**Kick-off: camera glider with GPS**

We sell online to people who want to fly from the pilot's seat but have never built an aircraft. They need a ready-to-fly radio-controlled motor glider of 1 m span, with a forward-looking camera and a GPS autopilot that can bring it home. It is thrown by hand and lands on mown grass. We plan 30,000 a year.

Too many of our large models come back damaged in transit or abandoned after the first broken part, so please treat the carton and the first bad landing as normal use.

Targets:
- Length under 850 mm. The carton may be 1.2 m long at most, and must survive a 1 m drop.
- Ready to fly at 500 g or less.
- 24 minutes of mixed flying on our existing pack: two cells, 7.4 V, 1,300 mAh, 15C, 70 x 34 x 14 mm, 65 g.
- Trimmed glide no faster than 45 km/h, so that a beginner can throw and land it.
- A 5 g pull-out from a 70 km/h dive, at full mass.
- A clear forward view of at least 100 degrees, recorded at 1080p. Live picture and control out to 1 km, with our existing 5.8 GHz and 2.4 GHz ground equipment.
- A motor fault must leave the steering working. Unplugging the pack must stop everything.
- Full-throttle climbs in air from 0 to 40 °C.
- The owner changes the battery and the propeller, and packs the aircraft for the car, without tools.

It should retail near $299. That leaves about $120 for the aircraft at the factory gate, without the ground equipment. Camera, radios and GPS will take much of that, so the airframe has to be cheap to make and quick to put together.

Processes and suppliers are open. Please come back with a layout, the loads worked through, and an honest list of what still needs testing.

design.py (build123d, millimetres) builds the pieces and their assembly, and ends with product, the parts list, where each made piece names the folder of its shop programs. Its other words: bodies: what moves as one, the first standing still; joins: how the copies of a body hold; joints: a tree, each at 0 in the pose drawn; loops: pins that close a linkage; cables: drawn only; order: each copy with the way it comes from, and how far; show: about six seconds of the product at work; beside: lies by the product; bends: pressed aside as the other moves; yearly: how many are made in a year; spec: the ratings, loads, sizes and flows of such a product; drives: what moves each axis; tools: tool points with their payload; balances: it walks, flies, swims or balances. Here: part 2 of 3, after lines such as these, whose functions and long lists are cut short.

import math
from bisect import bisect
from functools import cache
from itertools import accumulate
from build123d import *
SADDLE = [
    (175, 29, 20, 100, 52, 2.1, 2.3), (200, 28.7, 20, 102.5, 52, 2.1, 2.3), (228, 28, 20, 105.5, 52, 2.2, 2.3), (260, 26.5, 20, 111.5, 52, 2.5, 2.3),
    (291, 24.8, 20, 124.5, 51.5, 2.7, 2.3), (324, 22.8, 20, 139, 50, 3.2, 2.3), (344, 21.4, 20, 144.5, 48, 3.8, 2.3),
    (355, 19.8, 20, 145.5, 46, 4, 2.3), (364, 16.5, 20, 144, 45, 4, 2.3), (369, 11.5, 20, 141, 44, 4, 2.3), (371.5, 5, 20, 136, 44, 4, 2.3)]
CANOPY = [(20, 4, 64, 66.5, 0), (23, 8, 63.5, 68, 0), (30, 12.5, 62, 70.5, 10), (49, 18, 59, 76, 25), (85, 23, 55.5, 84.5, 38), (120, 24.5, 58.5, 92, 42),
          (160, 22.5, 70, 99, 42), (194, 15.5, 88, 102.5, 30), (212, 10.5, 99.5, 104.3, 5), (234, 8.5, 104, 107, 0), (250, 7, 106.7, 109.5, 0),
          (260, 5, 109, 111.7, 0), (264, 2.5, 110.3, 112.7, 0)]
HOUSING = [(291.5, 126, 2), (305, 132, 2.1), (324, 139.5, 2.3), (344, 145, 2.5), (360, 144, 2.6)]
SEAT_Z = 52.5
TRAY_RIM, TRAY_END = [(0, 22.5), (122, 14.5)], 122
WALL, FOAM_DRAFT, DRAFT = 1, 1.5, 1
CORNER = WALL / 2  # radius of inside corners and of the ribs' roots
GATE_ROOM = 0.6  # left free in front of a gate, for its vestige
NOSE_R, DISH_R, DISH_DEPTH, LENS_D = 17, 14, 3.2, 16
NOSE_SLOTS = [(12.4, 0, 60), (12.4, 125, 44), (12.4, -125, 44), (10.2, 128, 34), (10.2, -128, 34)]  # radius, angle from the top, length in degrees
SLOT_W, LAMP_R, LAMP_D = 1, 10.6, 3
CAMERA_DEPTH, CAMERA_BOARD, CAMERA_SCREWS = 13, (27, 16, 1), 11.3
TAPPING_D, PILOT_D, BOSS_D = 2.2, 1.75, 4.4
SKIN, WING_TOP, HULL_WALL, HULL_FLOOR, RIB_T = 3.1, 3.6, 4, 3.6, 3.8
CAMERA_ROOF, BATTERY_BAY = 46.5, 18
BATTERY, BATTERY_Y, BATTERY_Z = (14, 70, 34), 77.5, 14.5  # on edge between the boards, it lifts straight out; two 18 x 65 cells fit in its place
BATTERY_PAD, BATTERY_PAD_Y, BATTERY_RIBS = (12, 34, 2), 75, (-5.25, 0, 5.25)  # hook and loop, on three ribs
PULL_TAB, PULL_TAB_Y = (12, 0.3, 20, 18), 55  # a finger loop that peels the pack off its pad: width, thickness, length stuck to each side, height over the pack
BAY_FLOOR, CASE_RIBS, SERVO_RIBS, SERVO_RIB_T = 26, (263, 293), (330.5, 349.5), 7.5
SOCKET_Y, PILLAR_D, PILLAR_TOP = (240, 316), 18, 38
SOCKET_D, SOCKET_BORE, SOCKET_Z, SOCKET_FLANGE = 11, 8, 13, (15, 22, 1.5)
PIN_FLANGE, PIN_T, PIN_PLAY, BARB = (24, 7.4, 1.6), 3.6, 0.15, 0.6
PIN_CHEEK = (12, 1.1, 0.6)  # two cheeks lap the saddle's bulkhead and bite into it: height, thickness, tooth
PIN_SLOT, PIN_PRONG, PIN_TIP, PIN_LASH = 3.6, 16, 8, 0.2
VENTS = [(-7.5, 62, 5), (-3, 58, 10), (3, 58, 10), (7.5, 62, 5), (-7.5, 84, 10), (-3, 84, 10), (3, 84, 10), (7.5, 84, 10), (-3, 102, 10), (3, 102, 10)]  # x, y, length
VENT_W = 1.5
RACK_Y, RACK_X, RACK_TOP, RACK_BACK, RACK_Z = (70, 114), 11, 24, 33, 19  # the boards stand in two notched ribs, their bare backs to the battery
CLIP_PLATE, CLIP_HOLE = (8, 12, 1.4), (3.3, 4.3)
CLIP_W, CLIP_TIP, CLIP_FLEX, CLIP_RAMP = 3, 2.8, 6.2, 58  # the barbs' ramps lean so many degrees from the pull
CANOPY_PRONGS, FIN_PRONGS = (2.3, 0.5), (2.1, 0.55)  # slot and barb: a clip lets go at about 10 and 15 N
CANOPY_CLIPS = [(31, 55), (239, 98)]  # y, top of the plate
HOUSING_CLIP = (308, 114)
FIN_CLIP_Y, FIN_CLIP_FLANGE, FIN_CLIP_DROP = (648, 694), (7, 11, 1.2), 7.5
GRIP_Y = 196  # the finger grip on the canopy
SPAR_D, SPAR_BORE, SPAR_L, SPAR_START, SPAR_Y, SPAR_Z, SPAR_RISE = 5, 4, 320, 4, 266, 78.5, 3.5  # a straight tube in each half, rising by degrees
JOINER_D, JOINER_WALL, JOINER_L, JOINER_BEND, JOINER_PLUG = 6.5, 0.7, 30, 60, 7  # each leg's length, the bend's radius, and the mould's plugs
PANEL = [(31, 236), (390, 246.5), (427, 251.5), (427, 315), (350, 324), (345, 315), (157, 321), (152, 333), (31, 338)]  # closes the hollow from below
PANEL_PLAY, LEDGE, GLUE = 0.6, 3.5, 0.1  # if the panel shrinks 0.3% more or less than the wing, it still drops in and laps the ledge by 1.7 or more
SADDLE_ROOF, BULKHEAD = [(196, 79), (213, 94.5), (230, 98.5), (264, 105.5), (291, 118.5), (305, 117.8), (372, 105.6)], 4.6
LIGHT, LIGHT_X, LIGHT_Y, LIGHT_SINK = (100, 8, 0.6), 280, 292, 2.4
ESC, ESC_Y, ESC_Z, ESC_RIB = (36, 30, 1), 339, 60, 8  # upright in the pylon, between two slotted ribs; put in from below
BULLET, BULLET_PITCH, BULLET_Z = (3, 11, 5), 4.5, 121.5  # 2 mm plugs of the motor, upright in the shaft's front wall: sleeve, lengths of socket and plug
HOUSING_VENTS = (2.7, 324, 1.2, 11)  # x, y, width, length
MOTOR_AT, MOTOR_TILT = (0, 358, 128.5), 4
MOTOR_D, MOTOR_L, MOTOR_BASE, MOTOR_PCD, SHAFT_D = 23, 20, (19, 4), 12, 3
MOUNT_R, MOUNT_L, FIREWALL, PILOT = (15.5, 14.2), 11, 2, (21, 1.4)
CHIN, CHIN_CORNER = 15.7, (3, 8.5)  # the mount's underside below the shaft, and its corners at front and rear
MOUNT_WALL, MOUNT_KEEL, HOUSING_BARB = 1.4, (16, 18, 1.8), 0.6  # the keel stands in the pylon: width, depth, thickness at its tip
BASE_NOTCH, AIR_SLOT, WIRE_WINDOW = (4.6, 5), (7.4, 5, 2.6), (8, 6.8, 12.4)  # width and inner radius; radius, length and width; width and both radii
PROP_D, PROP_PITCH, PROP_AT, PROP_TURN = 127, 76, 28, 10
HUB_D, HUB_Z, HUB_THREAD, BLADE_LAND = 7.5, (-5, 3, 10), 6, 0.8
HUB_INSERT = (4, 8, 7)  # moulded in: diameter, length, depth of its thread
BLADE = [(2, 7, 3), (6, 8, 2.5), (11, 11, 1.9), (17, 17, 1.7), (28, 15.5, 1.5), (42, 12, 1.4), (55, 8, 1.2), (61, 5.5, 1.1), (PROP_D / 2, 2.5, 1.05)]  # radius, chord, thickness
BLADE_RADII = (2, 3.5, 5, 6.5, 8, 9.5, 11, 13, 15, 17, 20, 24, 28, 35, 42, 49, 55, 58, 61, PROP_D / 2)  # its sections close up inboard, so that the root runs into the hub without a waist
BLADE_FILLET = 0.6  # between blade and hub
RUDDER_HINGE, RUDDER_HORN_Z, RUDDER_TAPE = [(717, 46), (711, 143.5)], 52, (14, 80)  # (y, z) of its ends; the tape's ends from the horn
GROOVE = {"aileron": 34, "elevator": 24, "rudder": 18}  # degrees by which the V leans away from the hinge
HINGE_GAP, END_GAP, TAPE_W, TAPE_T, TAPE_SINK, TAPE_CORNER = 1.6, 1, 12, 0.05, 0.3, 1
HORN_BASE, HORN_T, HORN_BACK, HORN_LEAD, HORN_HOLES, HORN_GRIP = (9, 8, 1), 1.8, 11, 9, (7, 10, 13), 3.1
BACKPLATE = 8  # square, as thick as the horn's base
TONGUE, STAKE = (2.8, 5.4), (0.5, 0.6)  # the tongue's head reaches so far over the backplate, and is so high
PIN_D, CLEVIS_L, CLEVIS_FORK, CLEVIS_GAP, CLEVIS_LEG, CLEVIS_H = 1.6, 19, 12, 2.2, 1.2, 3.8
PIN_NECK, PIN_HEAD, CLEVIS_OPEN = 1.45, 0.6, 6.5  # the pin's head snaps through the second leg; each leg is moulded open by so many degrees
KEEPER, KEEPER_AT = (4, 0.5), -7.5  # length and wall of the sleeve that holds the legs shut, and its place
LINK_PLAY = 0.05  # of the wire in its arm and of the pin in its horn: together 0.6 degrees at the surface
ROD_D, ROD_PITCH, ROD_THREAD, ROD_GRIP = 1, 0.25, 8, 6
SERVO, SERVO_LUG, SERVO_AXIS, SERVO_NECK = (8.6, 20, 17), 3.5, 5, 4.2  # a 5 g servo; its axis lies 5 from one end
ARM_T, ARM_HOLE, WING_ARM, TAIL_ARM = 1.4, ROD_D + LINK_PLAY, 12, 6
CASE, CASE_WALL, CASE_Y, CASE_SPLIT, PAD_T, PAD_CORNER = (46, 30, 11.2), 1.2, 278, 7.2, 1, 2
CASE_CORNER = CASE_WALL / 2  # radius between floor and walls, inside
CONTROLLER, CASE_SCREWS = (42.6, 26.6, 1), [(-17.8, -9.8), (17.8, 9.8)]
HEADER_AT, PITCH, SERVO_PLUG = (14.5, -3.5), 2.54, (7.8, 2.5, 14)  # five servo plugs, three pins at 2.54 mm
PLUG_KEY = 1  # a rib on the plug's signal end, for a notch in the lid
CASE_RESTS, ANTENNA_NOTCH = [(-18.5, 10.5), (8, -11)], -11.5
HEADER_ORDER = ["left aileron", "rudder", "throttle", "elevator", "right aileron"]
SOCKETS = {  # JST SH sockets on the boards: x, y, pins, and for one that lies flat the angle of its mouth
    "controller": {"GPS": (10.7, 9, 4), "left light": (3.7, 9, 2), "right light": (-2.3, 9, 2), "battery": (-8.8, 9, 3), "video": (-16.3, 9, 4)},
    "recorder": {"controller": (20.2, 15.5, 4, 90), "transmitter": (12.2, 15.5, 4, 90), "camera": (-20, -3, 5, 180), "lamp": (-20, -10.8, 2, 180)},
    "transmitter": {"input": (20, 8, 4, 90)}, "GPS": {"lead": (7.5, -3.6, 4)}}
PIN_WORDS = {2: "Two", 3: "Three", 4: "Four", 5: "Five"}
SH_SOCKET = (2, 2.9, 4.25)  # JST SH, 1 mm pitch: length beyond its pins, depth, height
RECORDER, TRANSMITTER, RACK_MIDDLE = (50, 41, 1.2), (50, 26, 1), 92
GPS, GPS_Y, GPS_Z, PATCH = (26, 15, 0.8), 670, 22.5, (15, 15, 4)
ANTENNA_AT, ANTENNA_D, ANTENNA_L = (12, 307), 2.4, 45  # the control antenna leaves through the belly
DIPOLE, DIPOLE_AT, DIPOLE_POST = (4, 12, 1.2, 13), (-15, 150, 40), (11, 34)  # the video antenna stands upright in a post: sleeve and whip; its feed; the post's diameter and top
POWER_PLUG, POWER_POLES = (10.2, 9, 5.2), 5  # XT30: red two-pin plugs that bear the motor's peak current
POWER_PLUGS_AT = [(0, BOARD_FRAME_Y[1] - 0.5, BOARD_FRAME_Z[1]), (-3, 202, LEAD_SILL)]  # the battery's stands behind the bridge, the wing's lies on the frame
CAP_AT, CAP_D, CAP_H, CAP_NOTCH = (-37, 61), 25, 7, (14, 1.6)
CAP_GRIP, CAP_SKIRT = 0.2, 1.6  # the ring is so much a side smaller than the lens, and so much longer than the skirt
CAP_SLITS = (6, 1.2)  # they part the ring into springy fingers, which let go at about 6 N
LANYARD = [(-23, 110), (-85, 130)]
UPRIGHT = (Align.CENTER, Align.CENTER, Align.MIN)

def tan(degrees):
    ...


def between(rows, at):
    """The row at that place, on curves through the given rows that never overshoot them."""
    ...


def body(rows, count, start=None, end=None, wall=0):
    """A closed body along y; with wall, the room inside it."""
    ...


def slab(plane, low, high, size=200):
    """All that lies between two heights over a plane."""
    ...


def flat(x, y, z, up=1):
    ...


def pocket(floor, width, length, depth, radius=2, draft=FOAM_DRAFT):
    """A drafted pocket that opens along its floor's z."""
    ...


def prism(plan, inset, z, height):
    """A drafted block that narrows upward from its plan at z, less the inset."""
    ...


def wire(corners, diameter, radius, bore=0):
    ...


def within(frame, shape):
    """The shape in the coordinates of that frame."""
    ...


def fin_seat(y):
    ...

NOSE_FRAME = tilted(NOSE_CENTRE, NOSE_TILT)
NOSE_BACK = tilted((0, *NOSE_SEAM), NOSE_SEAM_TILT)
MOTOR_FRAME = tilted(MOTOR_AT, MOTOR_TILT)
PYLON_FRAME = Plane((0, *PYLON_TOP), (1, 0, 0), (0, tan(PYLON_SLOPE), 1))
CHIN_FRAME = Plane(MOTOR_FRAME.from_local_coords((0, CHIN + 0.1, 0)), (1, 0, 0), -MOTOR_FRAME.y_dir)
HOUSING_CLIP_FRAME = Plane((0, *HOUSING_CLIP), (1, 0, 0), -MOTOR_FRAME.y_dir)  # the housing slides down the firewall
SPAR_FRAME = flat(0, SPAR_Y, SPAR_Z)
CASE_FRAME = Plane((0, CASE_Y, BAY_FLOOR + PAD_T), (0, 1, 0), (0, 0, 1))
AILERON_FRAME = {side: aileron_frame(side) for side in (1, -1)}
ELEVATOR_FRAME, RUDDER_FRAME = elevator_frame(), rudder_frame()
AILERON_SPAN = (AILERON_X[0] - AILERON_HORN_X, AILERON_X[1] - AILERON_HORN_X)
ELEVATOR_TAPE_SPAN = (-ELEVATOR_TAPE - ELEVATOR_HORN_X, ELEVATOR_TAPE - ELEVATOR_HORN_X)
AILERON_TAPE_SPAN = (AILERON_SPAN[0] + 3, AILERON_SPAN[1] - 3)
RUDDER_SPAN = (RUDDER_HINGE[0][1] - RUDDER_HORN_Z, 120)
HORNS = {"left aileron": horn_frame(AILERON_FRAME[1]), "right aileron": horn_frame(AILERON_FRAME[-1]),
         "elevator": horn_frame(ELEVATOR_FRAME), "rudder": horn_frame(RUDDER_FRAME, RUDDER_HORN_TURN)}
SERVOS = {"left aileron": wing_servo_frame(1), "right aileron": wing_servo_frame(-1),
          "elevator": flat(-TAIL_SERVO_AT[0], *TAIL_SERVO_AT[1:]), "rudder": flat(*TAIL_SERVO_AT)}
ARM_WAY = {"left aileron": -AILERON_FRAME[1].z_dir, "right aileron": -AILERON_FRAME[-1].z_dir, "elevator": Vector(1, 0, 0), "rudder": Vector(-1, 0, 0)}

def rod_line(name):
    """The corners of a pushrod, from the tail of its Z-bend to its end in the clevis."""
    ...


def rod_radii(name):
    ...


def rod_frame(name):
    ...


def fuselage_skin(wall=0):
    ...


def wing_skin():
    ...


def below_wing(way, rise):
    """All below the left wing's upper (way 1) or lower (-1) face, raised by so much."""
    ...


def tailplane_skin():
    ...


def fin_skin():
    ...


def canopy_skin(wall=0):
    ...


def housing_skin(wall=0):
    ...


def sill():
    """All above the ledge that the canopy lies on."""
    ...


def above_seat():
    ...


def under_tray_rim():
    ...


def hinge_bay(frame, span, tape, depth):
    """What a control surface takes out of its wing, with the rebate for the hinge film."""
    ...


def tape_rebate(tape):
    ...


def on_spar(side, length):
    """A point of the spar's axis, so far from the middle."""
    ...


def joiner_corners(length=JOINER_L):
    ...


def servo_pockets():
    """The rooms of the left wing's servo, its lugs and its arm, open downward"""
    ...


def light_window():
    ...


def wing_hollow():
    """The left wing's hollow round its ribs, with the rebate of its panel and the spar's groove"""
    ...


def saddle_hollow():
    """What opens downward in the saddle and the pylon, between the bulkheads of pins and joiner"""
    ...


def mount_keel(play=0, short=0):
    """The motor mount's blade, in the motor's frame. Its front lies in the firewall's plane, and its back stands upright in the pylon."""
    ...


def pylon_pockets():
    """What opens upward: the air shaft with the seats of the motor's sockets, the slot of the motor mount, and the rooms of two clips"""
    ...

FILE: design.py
def wing_in_place():
    with BuildPart() as wing:
        add(body(SADDLE, 24))
        add(above_seat(), mode=Mode.INTERSECT)
        add(slab(PYLON_FRAME, 0, 60) & slab(CHIN_FRAME, 0, 60), mode=Mode.SUBTRACT)
        add(housing_skin(WALL + 0.1) & slab(PYLON_FRAME, -1, 3) & slab(MOTOR_FRAME, -54, -11))  # the motor housing's spigot
        add(sill(), mode=Mode.SUBTRACT)
        add(wing_skin())
        add(wire(joiner_corners(JOINER_L + JOINER_PLUG), JOINER_D, JOINER_BEND), mode=Mode.SUBTRACT)
        for cutter in (hinge_bay(AILERON_FRAME[1], AILERON_SPAN, AILERON_TAPE_SPAN, 12), wing_hollow(), *servo_pockets()):
            add([cutter, cutter.mirror(Plane.YZ)], mode=Mode.SUBTRACT)
        for cutter in (saddle_hollow(), *pylon_pockets()):
            add(cutter, mode=Mode.SUBTRACT)
    return wing.part


def make_wing():
    """One piece from tip to tip, with the saddle and the pylon's foot. It shrinks onto the spar joiner, in whose middle the origin lies."""
    with BuildPart() as wing:
        add(within(SPAR_FRAME, wing_in_place()))
    return wing.part


@cache
def make_left_wing_panel():
    """The underside of the hollow, with windows for the servo and the light strip."""
    with BuildPart() as panel:
        add(prism(PANEL, PANEL_PLAY, SEAT_Z, 70))
        add(below_wing(-1, SKIN), mode=Mode.INTERSECT)
        add(wing_skin(), mode=Mode.INTERSECT)
        for window in (*servo_pockets(), light_window()):
            add(window, mode=Mode.SUBTRACT)
    return panel.part


def make_right_wing_panel():
    with BuildPart() as panel:
        add(make_left_wing_panel())
        mirror(about=Plane.YZ, mode=Mode.REPLACE)
    return panel.part


def control_surface(skin, frame, horn, span, tape, kind):
    """What lies behind the hinge, with its V-groove, the film's rebate and the seats of horn and backplate."""
    seat = Plane(frame.location.inverse() * horn.location)
    with BuildPart() as surface:
        with BuildSketch(Plane.YZ.offset(span[0])):
            Polygon((HINGE_GAP / 2, -5), (60, -5), (60, 10), (HINGE_GAP / 2 + 9.4 * tan(GROOVE[kind]), 10), (HINGE_GAP / 2, 0.6), align=None)
        extrude(amount=span[1] - span[0])
        add(within(frame, skin), mode=Mode.INTERSECT)
        add(tape_rebate(tape), mode=Mode.SUBTRACT)
        for face in (seat, Plane(seat.offset(-HORN_GRIP).origin, seat.x_dir, -seat.z_dir)):
            add(pocket(face, HORN_BASE[0] + 0.3, HORN_BASE[1] + 0.3, 4, 1), mode=Mode.SUBTRACT)
        with BuildSketch(seat):
            Rectangle(TONGUE[0] + 0.2, TONGUE[1] + 0.2)
        extrude(amount=-HORN_GRIP, mode=Mode.SUBTRACT)
    return surface.part


@cache
def make_left_aileron():
    return control_surface(wing_skin(), AILERON_FRAME[1], HORNS["left aileron"], AILERON_SPAN, AILERON_TAPE_SPAN, "aileron")


def make_right_aileron():
    with BuildPart() as aileron:
        add(make_left_aileron())
        mirror(about=Plane.YZ, mode=Mode.REPLACE)
    return aileron.part


def make_elevator():
    return control_surface(tailplane_skin(), ELEVATOR_FRAME, HORNS["elevator"], (-200, 200), ELEVATOR_TAPE_SPAN, "elevator")


def make_rudder():
    return control_surface(fin_skin(), RUDDER_FRAME, HORNS["rudder"], RUDDER_SPAN, RUDDER_TAPE, "rudder")


def hinge_film(span):
    with BuildPart() as film:
        with BuildSketch():
            RectangleRounded(span[1] - span[0], TAPE_W, TAPE_CORNER)
        extrude(amount=TAPE_T)
    return film.part


def make_aileron_hinge():
    return hinge_film(AILERON_TAPE_SPAN)


def make_elevator_hinge():
    return hinge_film(ELEVATOR_TAPE_SPAN)


def make_rudder_hinge():
    return hinge_film(RUDDER_TAPE)


# ================================================================ injection mouldings
def turned(profile):
    """A body of revolution about z, from (radius, z) corners."""
    with BuildPart() as shape:
        with BuildSketch(Plane.XZ):
            Polygon(*profile, align=None)
        revolve(axis=Axis.Z)
    return shape.part


def nose_form(wall=0):
    """The nose ring's dish and rim, and all behind them; with wall, the same from inside."""
    lens, back = LENS_D / 2 + 0.1 - 2 * wall, 1.1 * wall
    with BuildPart() as form:
        with BuildSketch(Plane.XZ):
            with BuildLine():
                Line((lens, DISH_DEPTH + 2 * wall * 0.47 + back), (DISH_R, 0.4 + back))
                ThreePointArc((DISH_R, 0.4 + back), (DISH_R + 1.4, back), (NOSE_R - wall / 2, 0.8 + back))
                Polyline((NOSE_R - wall / 2, 0.8 + back), (45, 22 + back), (45, 45), (lens, 45), (lens, DISH_DEPTH + 2 * wall * 0.47 + back))
            make_face()
        revolve(axis=Axis.Z)
    return form.part


def nose_openings():
    with BuildPart() as openings:
        with BuildSketch(Plane.XY.offset(-1)):
            for radius, angle, length in NOSE_SLOTS:
                with BuildLine(mode=Mode.PRIVATE) as line:
                    CenterArc((0, 0), radius, angle - 90 - length / 2, length)
                SlotArc(line.edges()[0], SLOT_W)
            with Locations((0, LAMP_R)):
                Circle(LAMP_D / 2 + 0.03)
        extrude(amount=DISH_DEPTH + 2.6)
    return openings.part


def make_nose_cap():
    """z runs aft along the lens."""
    with BuildPart() as room:
        add(within(NOSE_FRAME, fuselage_skin(WALL)))
        add(nose_form(WALL), mode=Mode.INTERSECT)
        with GridLocations(2 * CAMERA_SCREWS, 1, 2, 1):
            Cone(BOSS_D / 2 + 0.2, BOSS_D / 2, CAMERA_DEPTH, align=UPRIGHT, mode=Mode.SUBTRACT)
    with BuildPart() as cap:
        add(within(NOSE_FRAME, fuselage_skin() & slab(NOSE_BACK, -50, 0)))
        add(nose_form(), mode=Mode.INTERSECT)
        add(room.part, mode=Mode.SUBTRACT)
        add(nose_openings(), mode=Mode.SUBTRACT)
        with Locations(*((way * CAMERA_SCREWS, 0, CAMERA_DEPTH) for way in (1, -1))):
            Hole(PILOT_D / 2, 7)
    return cap.part


def tray_vents():
    return [pocket(flat(x, y, RACK_Z - 6, -1), VENT_W, length, 12, VENT_W, DRAFT) for x, y, length in VENTS]


def make_belly_tray():
    seat = BATTERY_Z - BATTERY_PAD[2]
    with BuildPart() as racks:
        with BuildSketch(Plane.XY.offset(RACK_TOP)):
            with Locations((0, RACK_Y[0])):
                Rectangle(2 * RACK_X + 5, 0.95)
            with Locations((0, BATTERY_Y - BATTERY[1] / 2 - 1.2)):  # the battery's front stop
                Rectangle(BATTERY[0], 0.95)
        extrude(amount=-RACK_TOP, taper=-0.5)
        with BuildSketch(Plane.XY.offset(RACK_BACK)):  # the rear rack rises between the boards, and backs them
            with Locations((0, RACK_Y[1])):
                Rectangle(2 * RACK_X + 5, 0.95)
        extrude(amount=-RACK_BACK, taper=-0.5)
        with Locations(*((way * (RACK_X + 2), RACK_Y[1], RACK_TOP) for way in (1, -1))):
            Box(4, 6, RACK_BACK, align=UPRIGHT, mode=Mode.SUBTRACT)
        add(pocket(flat(0, RACK_Y[0], seat - 0.2), BATTERY_BAY, 6, 15, 0.5, 0.6), mode=Mode.SUBTRACT)
        for y in RACK_Y:
            for way, board in ((1, RECORDER), (-1, TRANSMITTER)):
                add(pocket(flat(way * RACK_X, y, RACK_Z), board[2] + 0.06, 6, RACK_BACK - RACK_Z + 1, 0.2, 0.55), mode=Mode.SUBTRACT)
        with BuildSketch(Plane.XY.offset(seat)):  # the battery's seat
            with Locations(*((x, BATTERY_PAD_Y) for x in BATTERY_RIBS)):
                Rectangle(0.95, BATTERY_PAD[1])
        extrude(amount=-seat, taper=-0.5)
        add(fuselage_skin(WALL / 2), mode=Mode.INTERSECT)
    with BuildPart() as tray:
        add(fuselage_skin())
        add(under_tray_rim(), mode=Mode.INTERSECT)
        add(slab(NOSE_BACK, -50, 0), mode=Mode.SUBTRACT)
        add(fuselage_skin(WALL) - tray_end(WALL), mode=Mode.SUBTRACT)
        add(tray_end(0), mode=Mode.SUBTRACT)
        end_wall = tray.faces().sort_by(Axis.Y)[-2]
        fillet(end_wall.edges().sort_by(Axis.Z)[0], CORNER)
        add(racks.part)
        crossings = [edge for edge in tray.edges().filter_by(lambda e: abs((e % 0.5).Z) > 0.99) if abs(edge.center().Y - RACK_Y[0]) < 1 and edge.center().Z < seat]
        fillet([*tray.edges(Select.NEW), *crossings], CORNER)
        add(tray_vents(), mode=Mode.SUBTRACT)
    return tray.part


def tray_end(wall):
    """All behind the tray's end wall, which leans out for draft."""
    return slab(Plane((0, TRAY_END - wall - 0.1, TRAY_RIM[1][1]), (1, 0, 0), (0, 1, -tan(2))), 0, 50)


def fork(height, slot, barb, lean=0):
    """A two-pronged clip along -z, or leaning about x, on an upright stem; z = 0 is the top of the clip plate. Its barbs hold by a ramp, which lets go at a firm pull."""
    neck, under = CLIP_HOLE[1] / 2 - 0.05, -CLIP_PLATE[2] - 0.02
    crest = under - barb / tan(CLIP_RAMP)
    side = [(neck, CLIP_FLEX), (neck, under), (neck + barb, crest), (neck + barb, crest - 0.3), (neck - 0.5, under - CLIP_TIP)]
    with BuildPart() as clip:
        with BuildSketch(Plane.YZ.rotated((lean, 0, 0))):
            Polygon(*side[::-1], *((-y, z) for y, z in side), align=None)
            with Locations((0, CLIP_FLEX - 0.1)):
                RectangleRounded(slot, 3 * CLIP_FLEX, 0.6, align=(Align.CENTER, Align.MAX), mode=Mode.SUBTRACT)
        extrude(amount=CLIP_W / 2, both=True)
        foot = CLIP_FLEX - (neck + barb) * tan(lean)
        with BuildSketch(Plane.XY.offset(foot)):
            Rectangle(CLIP_W, 2 * (neck + barb + CLIP_TIP * tan(lean)))
        extrude(amount=height - foot, taper=-0.6)
    return clip.part


def make_canopy():
    with BuildPart() as canopy:
        add(canopy_skin())
        add(canopy_skin(WALL), mode=Mode.SUBTRACT)
        for y, z in CANOPY_CLIPS:
            rim, crown = between(CANOPY, y)[2:4]
            under_wall = Pos(0, 0, -WALL / 2) * canopy_skin() + Pos(0, y, z - 5) * Solid.make_cylinder(4, rim + 6 - z)
            add(Pos(0, y, z) * fork(crown + 3 - z, *CANOPY_PRONGS) & under_wall)
        with BuildSketch(Plane.XY.offset(between(CANOPY, GRIP_Y)[3] - 0.9)):
            with Locations((0, GRIP_Y)):
                Ellipse(3, 5.5)
        with BuildSketch(Plane.XY.offset(between(CANOPY, GRIP_Y)[3] + 1.4)):
            with Locations((0, GRIP_Y + 2)):
                Ellipse(2, 2)
        loft()
    return canopy.part


def housing_vents():
    x, y, width, length = HOUSING_VENTS
    return [pocket(flat(way * x, y, MOTOR_AT[2] + 2), width, length, 16, width, DRAFT) for way in (1, -1)]


def housing_keyhole():
    """The arch in the rear wall, in the motor's frame. Its throat snaps under the motor mount's ring"""
    ring = PILOT[0] / 2 + 0.05
    throat = PILOT[0] / 2 - HOUSING_BARB
    under = (ring ** 2 - throat ** 2) ** 0.5
    with BuildPart() as keyhole:
        with BuildSketch(Plane.XY.offset(-FIREWALL - WALL - 0.3)):
            Circle(ring)
            Polygon((throat, under - 1), (throat, under + 0.5), (ring + 1, under + 16), (-ring - 1, under + 16), (-throat, under + 0.5), (-throat, under - 1), align=None)
        extrude(amount=WALL + 1)
    return keyhole.part


def make_motor_housing():
    """A clip holds its nose, and the keyhole its tail. It lifts off for the motor's screws and plugs."""
    with BuildPart() as room:
        add(housing_skin(WALL))
        add(slab(MOTOR_FRAME, -FIREWALL - WALL, 20), mode=Mode.SUBTRACT)
        ends = room.faces().sort_by(Axis.Y)
        fillet([end.edges().sort_by(Axis.Z)[-1] for end in (ends[0], ends[-1])], CORNER)
    with BuildPart() as housing:
        add(housing_skin())
        add(slab(MOTOR_FRAME, -FIREWALL - 0.05, 20), mode=Mode.SUBTRACT)
        add(room.part, mode=Mode.SUBTRACT)
        add(MOTOR_FRAME.location * housing_keyhole(), mode=Mode.SUBTRACT)
        add(housing_vents(), mode=Mode.SUBTRACT)
        y, z = HOUSING_CLIP
        under_wall = Pos(0, 0, -WALL / 2) * housing_skin() + Pos(0, y, z - 5) * Solid.make_cylinder(4, CLIP_FLEX + 8)
        add(Pos(0, y, z) * fork(between(HOUSING, y)[1] + 3 - z, *CANOPY_PRONGS, MOTOR_TILT) & under_wall)
        fillet(housing.edges(Select.NEW), CORNER)
    return housing.part


def mount_form(wall=0):
    """The mount's outside; with wall, the room in it."""
    with BuildPart() as form:
        for z, radius, chin, corner in zip((0, MOUNT_L + 0.1) if wall else (-FIREWALL, MOUNT_L), MOUNT_R, (CHIN, CHIN - 0.3), CHIN_CORNER):
            if wall:
                radius, chin, corner = MOUNT_R[1] - wall - 0.3 * (z == 0), CHIN - 0.3 - wall - 0.3 * (z == 0), CHIN_CORNER[1] - wall
            with BuildSketch(Plane.XY.offset(z)) as section:
                with BuildLine():
                    ThreePointArc((-radius, 0), (0, -radius), (radius, 0))
                    Polyline((radius, 0), (radius, chin), (-radius, chin), (-radius, 0))
                make_face()
                fillet(section.vertices().group_by(Axis.Y)[-1], corner)
        loft()
        fillet(form.edges().group_by(Axis.Z)[0 if wall else -1], 0.6)
    return form.part


def make_motor_mount():
    """A cup round the motor's base, whose chin and keel stand in the pylon. z = 0 is the face that the motor is screwed to; y points down."""
    pilot = PILOT[0] / 2
    with BuildPart() as mount:
        add(mount_form())
        add(mount_form(MOUNT_WALL), mode=Mode.SUBTRACT)
        add(mount_keel(short=GATE_ROOM))  # the gate at its tip stays clear of the slot's floor
        add(turned([(pilot - WALL, -FIREWALL), (pilot - WALL + 0.1, -FIREWALL - PILOT[1]), (pilot - 0.2, -FIREWALL - PILOT[1]), (pilot, 0.2 - FIREWALL - PILOT[1]), (pilot, -FIREWALL)]))
        with Locations(*((way * 12, 12.2, -FIREWALL) for way in (1, -1))):  # the chin's corners are cored
            Cone(1.7, 0.7, 5, align=UPRIGHT, mode=Mode.SUBTRACT)
        Hole(2.5)
        with PolarLocations(MOTOR_PCD / 2, 4, 45):
            Hole(1.1, FIREWALL)
        with BuildSketch():  # air passes three notches of the motor's base; its leads and their plugs pass the fourth
            with PolarLocations(AIR_SLOT[0], 3, 180, 270):
                SlotOverall(*AIR_SLOT[1:], rotation=90)
            width, inner, outer = WIRE_WINDOW
            with Locations((0, (inner + outer) / 2)):
                RectangleRounded(width, outer - inner, 1)
        extrude(amount=-FIREWALL - PILOT[1], mode=Mode.SUBTRACT)
    return mount.part


def blade_chord(radius):
    """The leading and the trailing edge of the blade's flat rear face, and the thickness along the shaft."""
    _, chord, thick = between(BLADE, radius)
    angle = min(math.atan(PROP_PITCH / (2 * math.pi * radius)), math.radians(48))
    way, lead = Vector(0, math.cos(angle), math.sin(angle)), min(0.5 * chord, 2 + 0.13 * chord)
    middle = Vector(radius, 0, 0.3)
    return middle - way * lead, middle + way * (chord - lead), thick / math.cos(angle)


def hub_insert_form():
    """The outside of the propeller's insert, with the groove that anchors it."""
    radius, length = HUB_INSERT[0] / 2, HUB_INSERT[1]
    side = [(radius, 0), (radius, 0.4 * length), (radius - 0.2, 0.4 * length), (radius - 0.2, 0.6 * length), (radius, 0.6 * length), (radius, length)]
    return turned([(r, HUB_Z[0] + z) for r, z in ((0, 0), *side, (0, length))])


def make_propeller():
    """Turns clockwise seen from behind, so that the drive tightens its left-hand insert on the motor's shoulder; z runs aft."""
    sections, land = [], Vector(0, 0, -BLADE_LAND)
    for radius in BLADE_RADII:
        lead, trail, thick = blade_chord(radius)
        crown = lead + (trail - lead) * 0.4 - (0, 0, thick)
        sections.append(Wire([Edge.make_line(lead, trail), Edge.make_line(trail, trail + land), Edge.make_spline([trail + land, crown, lead + land], parameters=[0, 0.55, 1]),
                              Edge.make_line(lead + land, lead)]))
    with BuildPart() as propeller:
        with BuildSketch(Plane.XZ):
            with BuildLine():
                Polyline((0, HUB_Z[2]), (0, HUB_Z[0]), (HUB_D / 2 - 0.2, HUB_Z[0]), (HUB_D / 2, 0), (HUB_D / 2 - 0.1, HUB_Z[1]))
                Spline((HUB_D / 2 - 0.1, HUB_Z[1]), (HUB_D / 4, HUB_Z[2] - 1.6), (0, HUB_Z[2]), tangents=[(-0.05, 1), (-1, 0.1)])
            make_face()
        revolve(axis=Axis.Z)
        with PolarLocations(0, 2):
            add(Solid.make_loft(sections))
        fillet(propeller.edges(Select.NEW), BLADE_FILLET)
        add(hub_insert_form(), mode=Mode.SUBTRACT)
    return propeller.part

def make_wing_pin():
    """A split pin under the wing: its barbs catch under the socket, and are pinched from below to let go. z = 0 is the wing's seat."""
    shank, catch = SOCKET_BORE / 2 - PIN_PLAY, SOCKET_Z - SEAT_Z - PIN_LASH
    barb = SOCKET_BORE / 2 + BARB
    with BuildPart() as pin:
        add(turned([(0, 0.5), (shank, 0.5), (shank, catch), (barb, catch), (barb, catch - 3), (shank - 0.5, catch - PIN_TIP), (0, catch - PIN_TIP)]))
        Box(PIN_T, 20, 200, mode=Mode.INTERSECT)
        with BuildSketch(Plane.YZ):
            with Locations((0, catch)):
                SlotOverall(2 * PIN_PRONG, PIN_SLOT, rotation=90)
            with Locations((0, catch + PIN_PRONG + 2.5)):  # cored above the prongs' root
                SlotOverall(14, PIN_SLOT - 0.6, rotation=90, align=(Align.MIN, Align.CENTER))
        extrude(amount=PIN_T, both=True, mode=Mode.SUBTRACT)
        (height, thick, tooth), floor = PIN_CHEEK, PIN_FLANGE[2]
        root, top = (BULKHEAD / 2 + (z + 10) * tan(1) for z in (floor, floor + height))
        cheek = [(PIN_FLANGE[1] / 2, 0), (top + thick, floor + height), (top + 0.3, floor + height), (top - tooth, floor + height - 2.5), (top, floor + height - 2.8), (root, floor)]
        with BuildSketch(Plane.YZ):
            Polygon(*cheek, *((-y, z) for y, z in cheek[::-1]), align=None)
        extrude(amount=PIN_FLANGE[0] / 2, both=True, taper=0.6)
    return pin.part


def make_wing_socket():
    height, bore = PILLAR_TOP - SOCKET_Z, SOCKET_BORE / 2
    with BuildPart() as socket:
        with BuildSketch():
            RectangleRounded(*SOCKET_FLANGE[:2], 5)
        extrude(amount=SOCKET_FLANGE[2], taper=DRAFT)
        Cone(SOCKET_D / 2 + 0.25, SOCKET_D / 2, height, align=UPRIGHT)
        add(turned([(0, 0), (bore, 0), (bore + 0.25, height - 1.5), (bore + 0.9, height), (0, height)]), mode=Mode.SUBTRACT)
    return socket.part


def make_fin_clip():
    width, length, thick = FIN_CLIP_FLANGE
    with BuildPart() as clip:
        add(fork(FIN_CLIP_DROP - 0.2, *FIN_PRONGS))
        with BuildSketch(Plane.YZ):
            with Locations((0, FIN_CLIP_DROP - thick / 2)):
                Rectangle(length, thick)
        extrude(amount=width / 2, both=True, taper=0.6)
    return clip.part


def make_clip_plate():
    """z = 0 is its top face."""
    with BuildPart() as plate:
        with BuildSketch():
            RectangleRounded(*CLIP_PLATE[:2], 1.2)
            Rectangle(*CLIP_HOLE, mode=Mode.SUBTRACT)
        extrude(amount=-CLIP_PLATE[2])
        chamfer(plate.faces().sort_by(Axis.Z)[-1].inner_wires()[0].edges(), 0.3)
    return plate.part


def horn_blank(stub):
    """Its base lies on z = 0; the tongue passes through foam and backplate, and stands out by the stub."""
    rim = 2.3  # round the holes
    (thick, wide), top = TONGUE, HORN_HOLES[2]
    with BuildPart() as horn:
        with BuildSketch(Plane.YZ) as side:
            Polygon((HORN_BASE[1] / 2 - 0.3, 0.5), (rim - HORN_LEAD, top + rim), (-HORN_LEAD - rim, top + rim), (-HORN_LEAD - rim, HORN_HOLES[0] - 1), (0.3 - HORN_BASE[1] / 2, 0.5), align=None)
            fillet(side.vertices().filter_by_position(Axis.Y, HORN_HOLES[0] - 2, 20), 2)
            with Locations(*((-HORN_LEAD, z) for z in HORN_HOLES)):
                Circle((PIN_D + LINK_PLAY) / 2, mode=Mode.SUBTRACT)
        extrude(amount=thick / 2, both=True)
        with BuildSketch(Plane.XZ):  # the blade thickens toward its root
            half = [(thick / 2, 0), (HORN_T / 2, HORN_HOLES[0] - rim), (HORN_T / 2, 20)]
            Polygon(*half, *((-x, z) for x, z in half[::-1]), align=None)
        extrude(amount=20, both=True, mode=Mode.INTERSECT)
        with BuildSketch(Plane.YZ):
            Rectangle(*HORN_BASE[1:], align=(Align.CENTER, Align.MIN))
        extrude(amount=HORN_BASE[0] / 2, both=True, taper=0.6)
        with Locations((0, 0, 0.5)):
            Box(thick, wide, 0.5 + HORN_GRIP + HORN_BASE[2] + stub, align=(Align.CENTER, Align.CENTER, Align.MAX))
    return horn.part


def make_horn():
    """The tongue's end is heat-staked over the backplate."""
    with BuildPart() as horn:
        add(horn_blank(0))
        with Locations((0, 0, -HORN_GRIP - HORN_BASE[2])):
            Box(TONGUE[0] + 2 * STAKE[0], TONGUE[1] + 2 * STAKE[0], STAKE[1], align=(Align.CENTER, Align.CENTER, Align.MAX))
    return horn.part


def make_backplate():
    """The horn's tongue locates it. Square in its oblong seat, it leaves room for the gate at either side."""
    with BuildPart() as plate:
        with BuildSketch():
            RectangleRounded(BACKPLATE, BACKPLATE, 1)
            Rectangle(TONGUE[0] + 0.2, TONGUE[1] + 0.2, mode=Mode.SUBTRACT)
        extrude(amount=HORN_BASE[2])
    return plate.part


def clevis_leg(way, opened):
    """The frame of the upper (way 1) or the lower leg, opened by so many degrees about its root: the middle of its inner face at the pin, z outward."""
    return Plane(Pos(-CLEVIS_FORK, 0, way * CLEVIS_GAP / 2) * Rot(0, -way * opened, 0) * Pos(CLEVIS_FORK, 0, 0) * Rot(90 - 90 * way, 0, 0))


def clevis_form(opened=0):
    """Two legs on a neck. The lower carries the pin, whose neck and head pass the upper once they are shut."""
    neck = CLEVIS_GAP - 0.05
    head = neck + CLEVIS_LEG + 0.1
    with BuildPart() as clevis:
        with Locations((-CLEVIS_FORK, 0, 0)):
            Box(CLEVIS_L - CLEVIS_FORK, CLEVIS_H, CLEVIS_GAP + 2 * CLEVIS_LEG, align=(Align.MAX, Align.CENTER, Align.CENTER))
        for way in (1, -1):
            with BuildSketch(clevis_leg(way, opened)):
                Rectangle(CLEVIS_FORK + 0.2, CLEVIS_H, align=(Align.MAX, Align.CENTER))
                Circle(CLEVIS_H / 2)
                if way > 0 and not opened:
                    Circle((PIN_NECK + LINK_PLAY) / 2, mode=Mode.SUBTRACT)
            extrude(amount=CLEVIS_LEG)
        pin = [(0, 0), (PIN_D / 2, 0), (PIN_D / 2, neck), (PIN_NECK / 2, neck), (PIN_NECK / 2, head), (PIN_D / 2, head), (PIN_D / 2 - 0.3, head + PIN_HEAD), (0, head + PIN_HEAD)]
        add(clevis_leg(-1, opened).location * turned([(r, -z) for r, z in pin]))
    return clevis.part


def make_clevis():
    """Snapped shut over its horn. The pin lies along z through the origin; the rod comes from -x."""
    with BuildPart() as clevis:
        add(clevis_form())
        with BuildSketch(Plane.YZ.offset(-CLEVIS_L)):
            Circle(ROD_D / 2)  # M1: unhooked, the clevis is turned to set the surface's neutral; hooked, the horn locks it
        extrude(amount=CLEVIS_L - CLEVIS_FORK, mode=Mode.SUBTRACT)
    return clevis.part


def case_shell(height):
    """Half of the controller's case: its rim lies on z = 0 and its floor under it."""
    with BuildPart() as shell:
        with BuildSketch():
            RectangleRounded(*CASE[:2], 3)
        extrude(amount=-height, taper=DRAFT)
        fillet(shell.edges().group_by(Axis.Z)[0], CASE_CORNER + CASE_WALL)
        with BuildSketch():
            RectangleRounded(CASE[0] - 2 * CASE_WALL, CASE[1] - 2 * CASE_WALL, 3 - CASE_WALL)
        extrude(amount=CASE_WALL - height, taper=DRAFT, mode=Mode.SUBTRACT)
        fillet(shell.edges(Select.LAST).group_by(Axis.Z)[0], CASE_CORNER)
    return shell.part


def make_controller_base():
    post = CASE_SPLIT - CONTROLLER[2] - CASE_WALL
    with BuildPart() as base:
        with Locations((0, 0, CASE_SPLIT)):
            add(case_shell(CASE_SPLIT))
        with Locations(*((x, y, CASE_WALL) for x, y in CASE_SCREWS)):
            Cone(BOSS_D / 2 + 0.1, BOSS_D / 2, post, align=UPRIGHT)
        with Locations(*((x, y, CASE_WALL) for x, y in CASE_RESTS)):
            Cone(0.8, 0.7, post, align=UPRIGHT)
        floor = base.faces().filter_by(Plane.XY).sort_by(Axis.Z)[1]
        fillet([root.edge() for root in floor.inner_wires()], CASE_CORNER)
        with Locations(*((x, y, CASE_WALL) for x, y in CASE_SCREWS)):
            Cylinder(PILOT_D / 2, post, align=UPRIGHT, mode=Mode.SUBTRACT)
    return base.part


def lid_windows():
    """x, y, length and width of the openings for the plugs."""
    return [(*HEADER_AT, SERVO_PLUG[0] + 0.6, 5 * PITCH + 0.6), *((x, y, pins + SH_SOCKET[0] + 0.6, SH_SOCKET[1] + 0.6) for x, y, pins in SOCKETS["controller"].values())]


def make_controller_lid():
    """z = 0 is its rim."""
    height = CASE[2] - CASE_SPLIT
    with BuildPart() as lid:
        add(case_shell(height).mirror(Plane.XY))
        with Locations(*CASE_SCREWS):
            Cone(BOSS_D / 2, BOSS_D / 2 + 0.1, height - CASE_WALL, align=UPRIGHT)
            Cone(TAPPING_D / 2 + 0.15, TAPPING_D / 2 + 0.1, height, align=UPRIGHT, mode=Mode.SUBTRACT)
        with BuildSketch(Plane.XY.offset(height)):
            for x, y, length, width in lid_windows():
                with Locations((x, y)):
                    RectangleRounded(length, width, 0.3)
            with Locations((HEADER_AT[0] - SERVO_PLUG[0] / 2, HEADER_AT[1])):  # a servo plug goes in one way round only
                with GridLocations(1, PITCH, 1, len(HEADER_ORDER)):
                    Rectangle(PLUG_KEY + 0.3, PLUG_KEY + 0.3, align=(Align.MAX, Align.CENTER))
        extrude(amount=-CASE_WALL, mode=Mode.SUBTRACT)
        with Locations((CASE[0] / 2, ANTENNA_NOTCH, 0)):
            Box(2 * CASE_WALL + 2, 1.8, 1.8, align=UPRIGHT, mode=Mode.SUBTRACT)
    return lid.part


def make_lens_cap():
    """It lies on its slit inner ring, which grips the lens; the shorter skirt comes to rest in the nose ring's dish."""
    outside, grip, skirt = CAP_D / 2, LENS_D / 2 - CAP_GRIP, CAP_SKIRT
    count, slit = CAP_SLITS
    with BuildPart() as fingers:
        add(turned([(grip - 0.06, CAP_H - WALL), (grip, 0.5), (grip + 0.4, 0), (grip + 1, 0), (grip + 1.1, CAP_H - WALL)]))
        with PolarLocations(grip, count):
            add(pocket(flat(0, 0, CAP_H, -1), 4, slit, CAP_H + 1, 0.1, DRAFT), mode=Mode.SUBTRACT)
    with BuildPart() as cap:
        with BuildSketch(Plane.XZ) as profile:
            Polygon((0, CAP_H), (0, CAP_H - WALL), (outside - WALL - 0.1, CAP_H - WALL), (outside - WALL, skirt), (outside, skirt), (outside - 0.2, CAP_H), align=None)
            fillet(profile.vertices().group_by(Axis.Y)[-1].sort_by(Axis.X)[-1], 1)
        revolve(axis=Axis.Z)
        with BuildSketch(Plane.XZ.shift_origin((0, 0, skirt))):  # a notch on each side, for a fingernail and for the lamp
            Trapezoid(*CAP_NOTCH, 45, align=(Align.CENTER, Align.MIN))
        extrude(amount=CAP_D, both=True, mode=Mode.SUBTRACT)
        add(fingers.part)
        with Locations(*((way * 2, -5, CAP_H) for way in (1, -1))):
            Hole(0.7, WALL)
    return cap.part


def make_controller_pad():
    """Double-sided foam tape."""
    with BuildPart() as pad:
        with BuildSketch():
            RectangleRounded(CASE[0] - 6, CASE[1] - 6, PAD_CORNER)
        extrude(amount=PAD_T)
    return pad.part


# ================================================================ spar joiner and pushrods
def make_spar_joiner():
    """An aluminium tube, bent to the dihedral; the spars are glued into its ends."""
    return wire([SPAR_FRAME.to_local_coords(p) for p in joiner_corners()], JOINER_D, JOINER_BEND, JOINER_D - 2 * JOINER_WALL)


def rod_corners(name):
    """In the rod's own frame: the Z-bend passes the origin along z."""
    return [rod_frame(name).to_local_coords(p) for p in rod_line(name)]


def make_aileron_rod():
    return wire(rod_corners("left aileron"), ROD_D, rod_radii("left aileron"))


def make_elevator_rod():
    return wire(rod_corners("elevator"), ROD_D, rod_radii("elevator"))


def make_rudder_rod():
    return wire(rod_corners("rudder"), ROD_D, rod_radii("rudder"))


# ================================================================ circuit boards
def bare_board(size, holes=(), radius=1):
    with BuildPart() as board:
        with BuildSketch():
            RectangleRounded(*size[:2], radius)
            if holes:
                with Locations(*holes):
                    Circle(TAPPING_D / 2 + 0.1, mode=Mode.SUBTRACT)
        extrude(amount=size[2])
    return board.part


def make_flight_controller():
    return bare_board(CONTROLLER, CASE_SCREWS, 1.5)


def make_speed_controller():
    return bare_board(ESC)


def make_recorder():
    return bare_board(RECORDER)


def make_video_transmitter():
    return bare_board(TRANSMITTER)


def make_gps_board():
    return bare_board(GPS)


def make_light_strip():
    return bare_board(LIGHT)


# ================================================================ bought parts
def make_servo_case():
    """z along the output shaft; the origin lies in the arm's middle plane."""
    width, length, height = SERVO
    with BuildPart() as case:
        with BuildSketch(Plane.XY.offset(-SERVO_NECK)):
            with Locations((0, length / 2 - SERVO_AXIS)):
                RectangleRounded(width, length, 0.8)
        extrude(amount=-height)
        with BuildSketch(Plane.XY.offset(-SERVO_NECK - 3)):
            with Locations((0, length / 2 - SERVO_AXIS)):
                RectangleRounded(width - 1.2, length + 2 * SERVO_LUG, 0.8)
                with GridLocations(1, length + SERVO_LUG, 1, 2):
                    Circle(0.8, mode=Mode.SUBTRACT)
        extrude(amount=-1)
        with BuildSketch(Plane.XY.offset(-SERVO_NECK)):
            Circle(3.5)
            with Locations((0, 4.2)):
                Circle(2)
        extrude(amount=1.2)
        Cylinder(1.8, 12.2, mode=Mode.SUBTRACT)
    return case.part


def servo_arm(reach):
    """The splined output with its arm along x and its screw."""
    with BuildPart() as arm:
        add(turned([(0, -6), (1.75, -6), (1.75, -2.9), (2.5, -2.9), (2.5, 1), (1.5, 1), (1.2, 1.4), (0, 1.4)]))
        with BuildSketch():
            Polygon((0, -2.4), (reach, -1.6), (reach, 1.6), (0, 2.4), align=None)
            with Locations((reach, 0)):
                Circle(1.6)
            with Locations(*((r, 0) for r in range(TAIL_ARM, reach + 1, 3))):
                Circle(ARM_HOLE / 2, mode=Mode.SUBTRACT)
        extrude(amount=ARM_T / 2, both=True)
    return arm.part


def make_motor_stator():
    with BuildPart() as stator:
        add(turned([(SHAFT_D / 2 + 0.03, 0), (MOTOR_BASE[0] / 2, 0), (MOTOR_BASE[0] / 2, MOTOR_BASE[1]), (3.5, MOTOR_BASE[1]), (3.5, MOTOR_L - 3), (SHAFT_D / 2 + 0.03, MOTOR_L - 3)]))
        with BuildSketch():  # the base is a cross, open for air and leads
            with PolarLocations(BASE_NOTCH[1], 4):
                RectangleRounded(MOTOR_BASE[0] / 2, BASE_NOTCH[0], 1, align=(Align.MIN, Align.CENTER))
        extrude(amount=MOTOR_BASE[1], mode=Mode.SUBTRACT)
        with BuildSketch(Plane.XY.offset(MOTOR_BASE[1] + 2)):  # nine wound teeth
            with PolarLocations(6, 9, 90):
                RectangleRounded(5.8, 2.2, 0.4)
            with PolarLocations(6.3, 9, 90):
                RectangleRounded(3.4, 3, 0.8)
        extrude(amount=9)
        with PolarLocations(MOTOR_PCD / 2, 4, 45):
            Cylinder(1, MOTOR_BASE[1], align=UPRIGHT, mode=Mode.SUBTRACT)
    return stator.part


def make_motor_bell():
    outside, seat, rim = MOTOR_D / 2, PROP_AT + HUB_Z[0], MOTOR_BASE[1] + 0.8
    with BuildPart() as bell:
        add(turned([(0, 0.2), (SHAFT_D / 2, 0.2), (SHAFT_D / 2, MOTOR_L - 2.9), (outside - 2.3, MOTOR_L - 2.9), (outside - 2.3, rim), (outside, rim), (outside, MOTOR_L - 1.5),
                    (outside - 1.5, MOTOR_L), (2.6, MOTOR_L), (2.6, seat), (SHAFT_D / 2, seat), (SHAFT_D / 2, seat + HUB_THREAD), (0, seat + HUB_THREAD)]))
        with BuildSketch(Plane.XY.offset(MOTOR_L)):
            with PolarLocations(7.6, 4, 10):
                RectangleRounded(5, 5, 1.5)
        extrude(amount=-2.9, mode=Mode.SUBTRACT)
    return bell.part


def make_propeller_insert():
    with BuildPart() as insert:
        add(hub_insert_form())
        with Locations((0, 0, HUB_Z[0])):
            Cylinder(SHAFT_D / 2, HUB_INSERT[2], align=UPRIGHT, mode=Mode.SUBTRACT)  # M3, left-hand
    return insert.part


def make_motor_socket():
    """Its mouth lies at z = 0."""
    radius, length = BULLET[0] / 2, BULLET[1]
    return turned([(0, -length), (radius, -length), (radius, 0), (1, 0), (1, -7), (0, -7)])


def make_motor_plug():
    radius, length = BULLET[0] / 2, BULLET[2]
    return turned([(0, -6), (0.6, -6), (1.01, -5.4), (1.01, 0), (radius, 0), (radius, length), (0, length)])


def make_clevis_keeper():
    """A ring of tube, stretched over the clevis's legs; in the clevis's frame."""
    (length, wall), wide, high = KEEPER, CLEVIS_H - 0.1, CLEVIS_GAP + 2 * CLEVIS_LEG - 0.1
    with BuildPart() as keeper:
        with BuildSketch(Plane.YZ.offset(KEEPER_AT)):
            RectangleRounded(wide + 2 * wall, high + 2 * wall, wall)
            Rectangle(wide, high, mode=Mode.SUBTRACT)
        extrude(amount=length / 2, both=True)
    return keeper.part


def make_camera():
    """In the nose cap's frame: lens, M12 x 0.5 holder and sensor board."""
    with BuildPart() as camera:
        add(turned([(0, 2.6), (5, 2.6), (5, 2), (6.6, 1.2), (LENS_D / 2, 1.2), (LENS_D / 2, 7), (6, 7), (6, CAMERA_DEPTH), (0, CAMERA_DEPTH)]))
        with BuildSketch(Plane.XY.offset(CAMERA_DEPTH)):
            RectangleRounded(14, 14, 1.5)
        extrude(amount=-4)
        with BuildSketch(Plane.XY.offset(CAMERA_DEPTH)):
            RectangleRounded(*CAMERA_BOARD[:2], 2)
            with GridLocations(2 * CAMERA_SCREWS, 1, 2, 1):
                Circle(TAPPING_D / 2 + 0.1, mode=Mode.SUBTRACT)
        extrude(amount=CAMERA_BOARD[2])
        with Locations((0, 0, CAMERA_DEPTH + CAMERA_BOARD[2])):
            Box(10, 8, 2, align=UPRIGHT)
    return camera.part


def make_lens_glass():
    with BuildPart() as glass:
        with BuildSketch(Plane.XZ):
            with BuildLine():
                Polyline((0, 1), (0, 2.6), (5, 2.6), (5, 2.2))
                TangentArc((0, 1), (5, 2.2), tangent=(1, 0))
            make_face()
        revolve(axis=Axis.Z)
    return glass.part


def make_lamp():
    with BuildPart() as lamp:
        add(turned([(0, 0), (1.9, 0), (1.9, 1), (LAMP_D / 2, 1), (LAMP_D / 2, 3.66), (0, 3.66)]))
        with Locations((0, 0, 3.66)):
            Sphere(LAMP_D / 2)
        with GridLocations(2.5, 1, 2, 1):
            Box(0.5, 0.5, 4, align=(Align.CENTER, Align.CENTER, Align.MAX))
    return lamp.part


def make_battery():
    with BuildPart() as battery:
        Box(*BATTERY, align=UPRIGHT)
        fillet(battery.edges().filter_by(Axis.Y), 2.5)
    return battery.part


def make_battery_pad():
    with BuildPart() as pad:
        Box(*BATTERY_PAD, align=UPRIGHT)
    return pad.part


def make_pull_tab():
    """A ribbon, stuck to both sides of the pack; z = 0 is the pack's top."""
    width, thick, stuck, loop = PULL_TAB
    with BuildPart() as tab:
        with BuildSketch(Plane.XZ):
            for more, mode in ((thick, Mode.ADD), (0, Mode.SUBTRACT)):
                SlotOverall(2 * (loop + more), BATTERY[0] + 2 * more, rotation=90, mode=mode)
                Rectangle(BATTERY[0] + 2 * more, stuck, align=(Align.CENTER, Align.MAX), mode=mode)
        extrude(amount=width / 2, both=True)
    return tab.part


def make_spar():
    with BuildPart() as spar:
        with BuildSketch():
            Circle(SPAR_D / 2)
            Circle(SPAR_BORE / 2, mode=Mode.SUBTRACT)
        extrude(amount=SPAR_L)
    return spar.part


def antenna_line():
    x, y = ANTENNA_AT
    return [(x, y, BAY_FLOOR), (x, y, ANTENNA_D / 2 + 0.6), (x, y + ANTENNA_L, ANTENNA_D / 2 + 0.6)]


def make_video_antenna():
    """A sleeve dipole that hangs from its feed at the origin: upright, it radiates all round the horizon."""
    sleeve, sleeve_length, whip, whip_length = DIPOLE
    tip = -sleeve_length - whip_length
    return turned([(0, 0), (0, tip), (whip / 2, tip), (whip / 2, -sleeve_length), (sleeve / 2, -sleeve_length), (sleeve / 2, 0)])


def make_gps_patch():
    with BuildPart() as patch:
        with BuildSketch():
            RectangleRounded(*PATCH[:2], 1.5)
        extrude(amount=PATCH[2])
    return patch.part


def make_pin_header():
    with BuildPart() as header:
        Box(3 * PITCH, 5 * PITCH, 2.5, align=UPRIGHT)
        with GridLocations(PITCH, PITCH, 3, 5):
            Box(0.64, 0.64, 8.5, align=UPRIGHT)
    return header.part


def make_servo_plug():
    with BuildPart() as plug:
        Box(*SERVO_PLUG, align=UPRIGHT)
        with Locations((-SERVO_PLUG[0] / 2, 0, 0)):
            Box(PLUG_KEY, PLUG_KEY, SERVO_PLUG[2], align=(Align.MAX, Align.CENTER, Align.MIN))
        with GridLocations(PITCH, 1, 3, 1):
            Box(0.62, 0.62, 7, align=UPRIGHT, mode=Mode.SUBTRACT)
    return plug.part


def sh_socket(pins):
    with BuildPart() as socket:
        Box(pins + SH_SOCKET[0], *SH_SOCKET[1:], align=UPRIGHT)
        with Locations((0, 0.2, 1)):  # off centre: the plug fits one way round
            Box(pins + 1, 1.7, SH_SOCKET[2], align=UPRIGHT, mode=Mode.SUBTRACT)
    return socket.part


def sh_plug(pins):
    with BuildPart() as plug:
        with Locations((0, 0.2, 1)):
            Box(pins + 1.02, 1.72, SH_SOCKET[2] - 1, align=UPRIGHT)
        with Locations((0, 0, SH_SOCKET[2])):
            Box(pins + SH_SOCKET[0], SH_SOCKET[1], 2, align=UPRIGHT)
    return plug.part


def power_section(inset, start, length):
    """A length along y of the plugs' section, which is square at the plus pole and round at the other."""
    width, _, height = POWER_PLUG
    with BuildPart() as housing:
        with BuildSketch(Plane.XZ.offset(-start)) as section:
            with Locations((0, height / 2)):
                Rectangle(width - 2 * inset, height - 2 * inset)
            fillet(section.vertices().group_by(Axis.X)[-1], height / 2 - inset - 0.4)
        extrude(amount=-length)
    return housing.part


def make_power_plug():
    """It mates at y = 0, toward +y."""
    with BuildPart() as plug:
        add(power_section(0, -POWER_PLUG[1], POWER_PLUG[1]))
        add(power_section(0.59, 0, 5))
    return plug.part


def make_power_socket():
    with BuildPart() as socket:
        add(power_section(0, 0, POWER_PLUG[1]))
        add(power_section(0.6, 0, 5.2), mode=Mode.SUBTRACT)
    return socket.part


def make_lanyard():
    """A flat loop along x, with the crimp that takes the cord at the origin."""
    length = math.dist(*LANYARD)
    with BuildPart() as lanyard:
        with BuildSketch():
            with Locations((length / 2 + 3, 0)):
                SlotOverall(length - 6, 13)
                SlotOverall(length - 11, 7, mode=Mode.SUBTRACT)
        extrude(amount=2.5)
        with BuildSketch():
            RectangleRounded(9, 6, 1.5, align=(Align.MIN, Align.CENTER))
        extrude(amount=4)
    return lanyard.part


def pan_screw(diameter, length, head, height, point):
    with BuildPart() as screw:
        add(turned([(0, -length), (point[0], -length), (diameter / 2, point[1] - length), (diameter / 2, 0), (head / 2, 0), (head / 2, 0.5 * height), (0.32 * head, height), (0, height)]))
        with BuildSketch(Plane.XY.offset(height)):
            Rectangle(2, 0.5)
            Rectangle(0.5, 2)
        extrude(amount=-0.9, mode=Mode.SUBTRACT)
    return screw.part


# ================================================================ places
PROP_FRAME = Plane(MOTOR_FRAME.offset(PROP_AT).location * Rot(0, 0, PROP_TURN))
BOARD_FRAME = {"controller": CASE_FRAME.offset(CASE_SPLIT - CONTROLLER[2]),
               "recorder": Plane((RACK_X - RECORDER[2] / 2, RACK_MIDDLE, RACK_Z + RECORDER[1] / 2), (0, 1, 0), (1, 0, 0)),
               "transmitter": Plane((TRANSMITTER[2] / 2 - RACK_X, RACK_MIDDLE, RACK_Z + TRANSMITTER[1] / 2), (0, -1, 0), (-1, 0, 0)),
               "GPS": Plane((0, GPS_Y, GPS_Z + GPS[2]), (0, -1, 0), (0, 0, -1))}  # turned over end for end: its parts hang under it
BOARD_SIZE = {"controller": CONTROLLER, "recorder": RECORDER, "transmitter": TRANSMITTER, "GPS": GPS}
ESC_FRAME = Plane((-ESC[2] / 2, ESC_Y, ESC_Z + ESC[1] / 2), (0, 1, 0), (1, 0, 0))
GPS_FRAME = Plane((0, GPS_Y, GPS_Z), (0, 1, 0), (0, 0, 1))
LAMP_PLACE = NOSE_FRAME.location * Pos(0, LAMP_R, DISH_DEPTH + 2.2) * Rot(180, 0, 0)
CAP_PLACE = Location((*CAP_AT, 0), -15)
LANYARD_PLACE = Location((*LANYARD[0], 0), math.degrees(math.atan2(LANYARD[1][1] - LANYARD[0][1], LANYARD[1][0] - LANYARD[0][0])))
CLIP_PLATES = [flat(0, *at) for at in CANOPY_CLIPS] + [fin_seat(y).offset(-FIN_CLIP_DROP) for y in FIN_CLIP_Y] + [HOUSING_CLIP_FRAME]
POWER_PLACES = [Pos(*POWER_PLUGS_AT[0]) * Rot(-90, 0, 0), Pos(*POWER_PLUGS_AT[1])]
SERVO_PLUGS = {name: CASE_FRAME.location * Pos(HEADER_AT[0], HEADER_AT[1] + (k - 2) * PITCH, CASE_SPLIT + 2.5) for k, name in enumerate(HEADER_ORDER)}
SURFACES = list(HORNS)
SPAR_WAY = {side: on_spar(side, 1) - SPAR_FRAME.origin for side in (1, -1)}
# Solder pads of the boards' leads, in each board's own coordinates.
ESC_PADS = {"plus": (-13, -11), "minus": (13, -11), "phase A": (-11.5, 12), "phase B": (-2.5, 12), "phase C": (6.5, 12), "throttle": (5, -5.5)}
LIGHT_PADS, CONTROLLER_ANTENNA, TRANSMITTER_ANTENNA = (3 - LIGHT[0] / 2, 0), (17, -11.5), (14, -5)


def socket_place(board, x, y, pins, mouth=None):
    seat = BOARD_FRAME[board].location * Pos(x, y, BOARD_SIZE[board][2])
    return seat if mouth is None else seat * Pos(0, 0, SH_SOCKET[1] / 2) * Rot(0, 0, mouth - 90) * Rot(-90, 0, 0)


SOCKET_PLACES = {pins: {(board, name): socket_place(board, *at) for board in SOCKETS for name, at in SOCKETS[board].items() if at[2] == pins} for pins in PIN_WORDS}


def film_place(frame, span):
    return frame.location * Pos((span[0] + span[1]) / 2, 0, -TAPE_T)


def arm_place(name):
    return Plane(SERVOS[name].origin, ARM_WAY[name], SERVOS[name].z_dir).location


# ================================================================ cables
def lead(diameter, finish, start, *way, end):
    """A cable between two ends, each a place and the direction in which the cable leaves it."""
    points = [start[0], *(Vector(p) for p in way), end[0]]
    ways = [start[1], *(((c - b).normalized() + (b - a).normalized()).normalized() for a, b, c in zip(points, points[1:], points[2:])), -end[1]]
    return {"d": diameter, "finish": finish, "through": [["frame", list(p), list(w)] for p, w in zip(points, ways)]}


def terminal(place, at, way=(0, 0, 1)):
    frame = Plane(place) if isinstance(place, Location) else place
    return frame.from_local_coords(at), (frame.from_local_coords(way) - frame.origin).normalized()


def small_plug(board, name, aside=0):
    return terminal(SOCKET_PLACES[SOCKETS[board][name][2]][board, name], (aside, 0, SH_SOCKET[2] + 2))


def servo_plug(name):
    return terminal(SERVO_PLUGS[name], (0, 0, SERVO_PLUG[2]))


def over_header(name):
    x = SERVO_PLUGS[name].position.X
    return [(x, 302.5, 53), (x, 300.6, 57.4), (x, 297, 58.6), (x, 293.6, 56.6)]


def slack_loop(x, to, rise=0):
    """A loop in the saddle: the wing is lifted 70 mm to unplug it."""
    return [(x, 301, 84), (0.8 * x, 297, 99 + rise), (0.6 * x, 290, 105 + rise), (0.3 * (x + to.X), 283, 99 + rise), (to.X, (281 + to.Y) / 2, 72)]


def along(line):
    """Places on a line of straights that keep a cable in its groove."""
    return [a + (b - a) * t for a, b in zip(line, line[1:]) for t in (0.08, 0.25, 0.75, 0.92)]


def power_end(pair, end, aside):
    """The back of that pair's plug (end -1) or socket (1)."""
    return terminal(POWER_PLACES[pair], (aside, end * POWER_PLUG[1], POWER_PLUG[2] / 2), (0, end, 0))


def power_leads(way, pad, finish):
    """One pole, from the battery over both plugs to the speed controller. The wing's part has a loop, which lets the wing rise 100 mm."""
    pole, d = way * POWER_POLES / 2, 1.1 * way
    pack = terminal(Pos(pole, BATTERY_Y + BATTERY[1] / 2 - 4, BATTERY_Z + BATTERY[2]), (0, 0, 0))
    board = terminal(ESC_FRAME, (*ESC_PADS[pad], 0), (-0.3, -0.6, -1))
    x = POWER_PLUGS_AT[1][0] + pole
    last = [(-11, 316, 46), (-9, 323.5, 51.5)] if pad == "minus" else [(-13.5, 314, 46.5), (-10.5, 322, 53.5)]
    return [lead(1.8, finish, pack, (pole, 108.5, 61), (pole, 110.6, 66.1), (pole, 115.6, 68.2), (pole, 120.7, 66.1), (pole, 122.8, 61), end=power_end(0, -1, pole)),
            lead(1.8, finish, power_end(0, 1, pole), (pole, 125.7, 30), (pole, 138, 26), (x, 175, 39), end=power_end(1, -1, pole)),
            lead(1.8, finish, power_end(1, 1, pole), (x, 218.5, 48), (x - 1, 218.5, 78),
                 (x / 2 - 5 + d / 2, 220.5, 83), (-8 + d, 225.5, 85), (-10 + d, 230.5, 83), (-11 + d, 232.5, 78), (-14 + d, 232.5, 53), (-15 + d, 240, 45),
                 (-15.5 + d, 270, 44), (-15 + d, 300, 45), *last, *([(-8, 340, 55.5)] if pad == "minus" else []), end=board)]
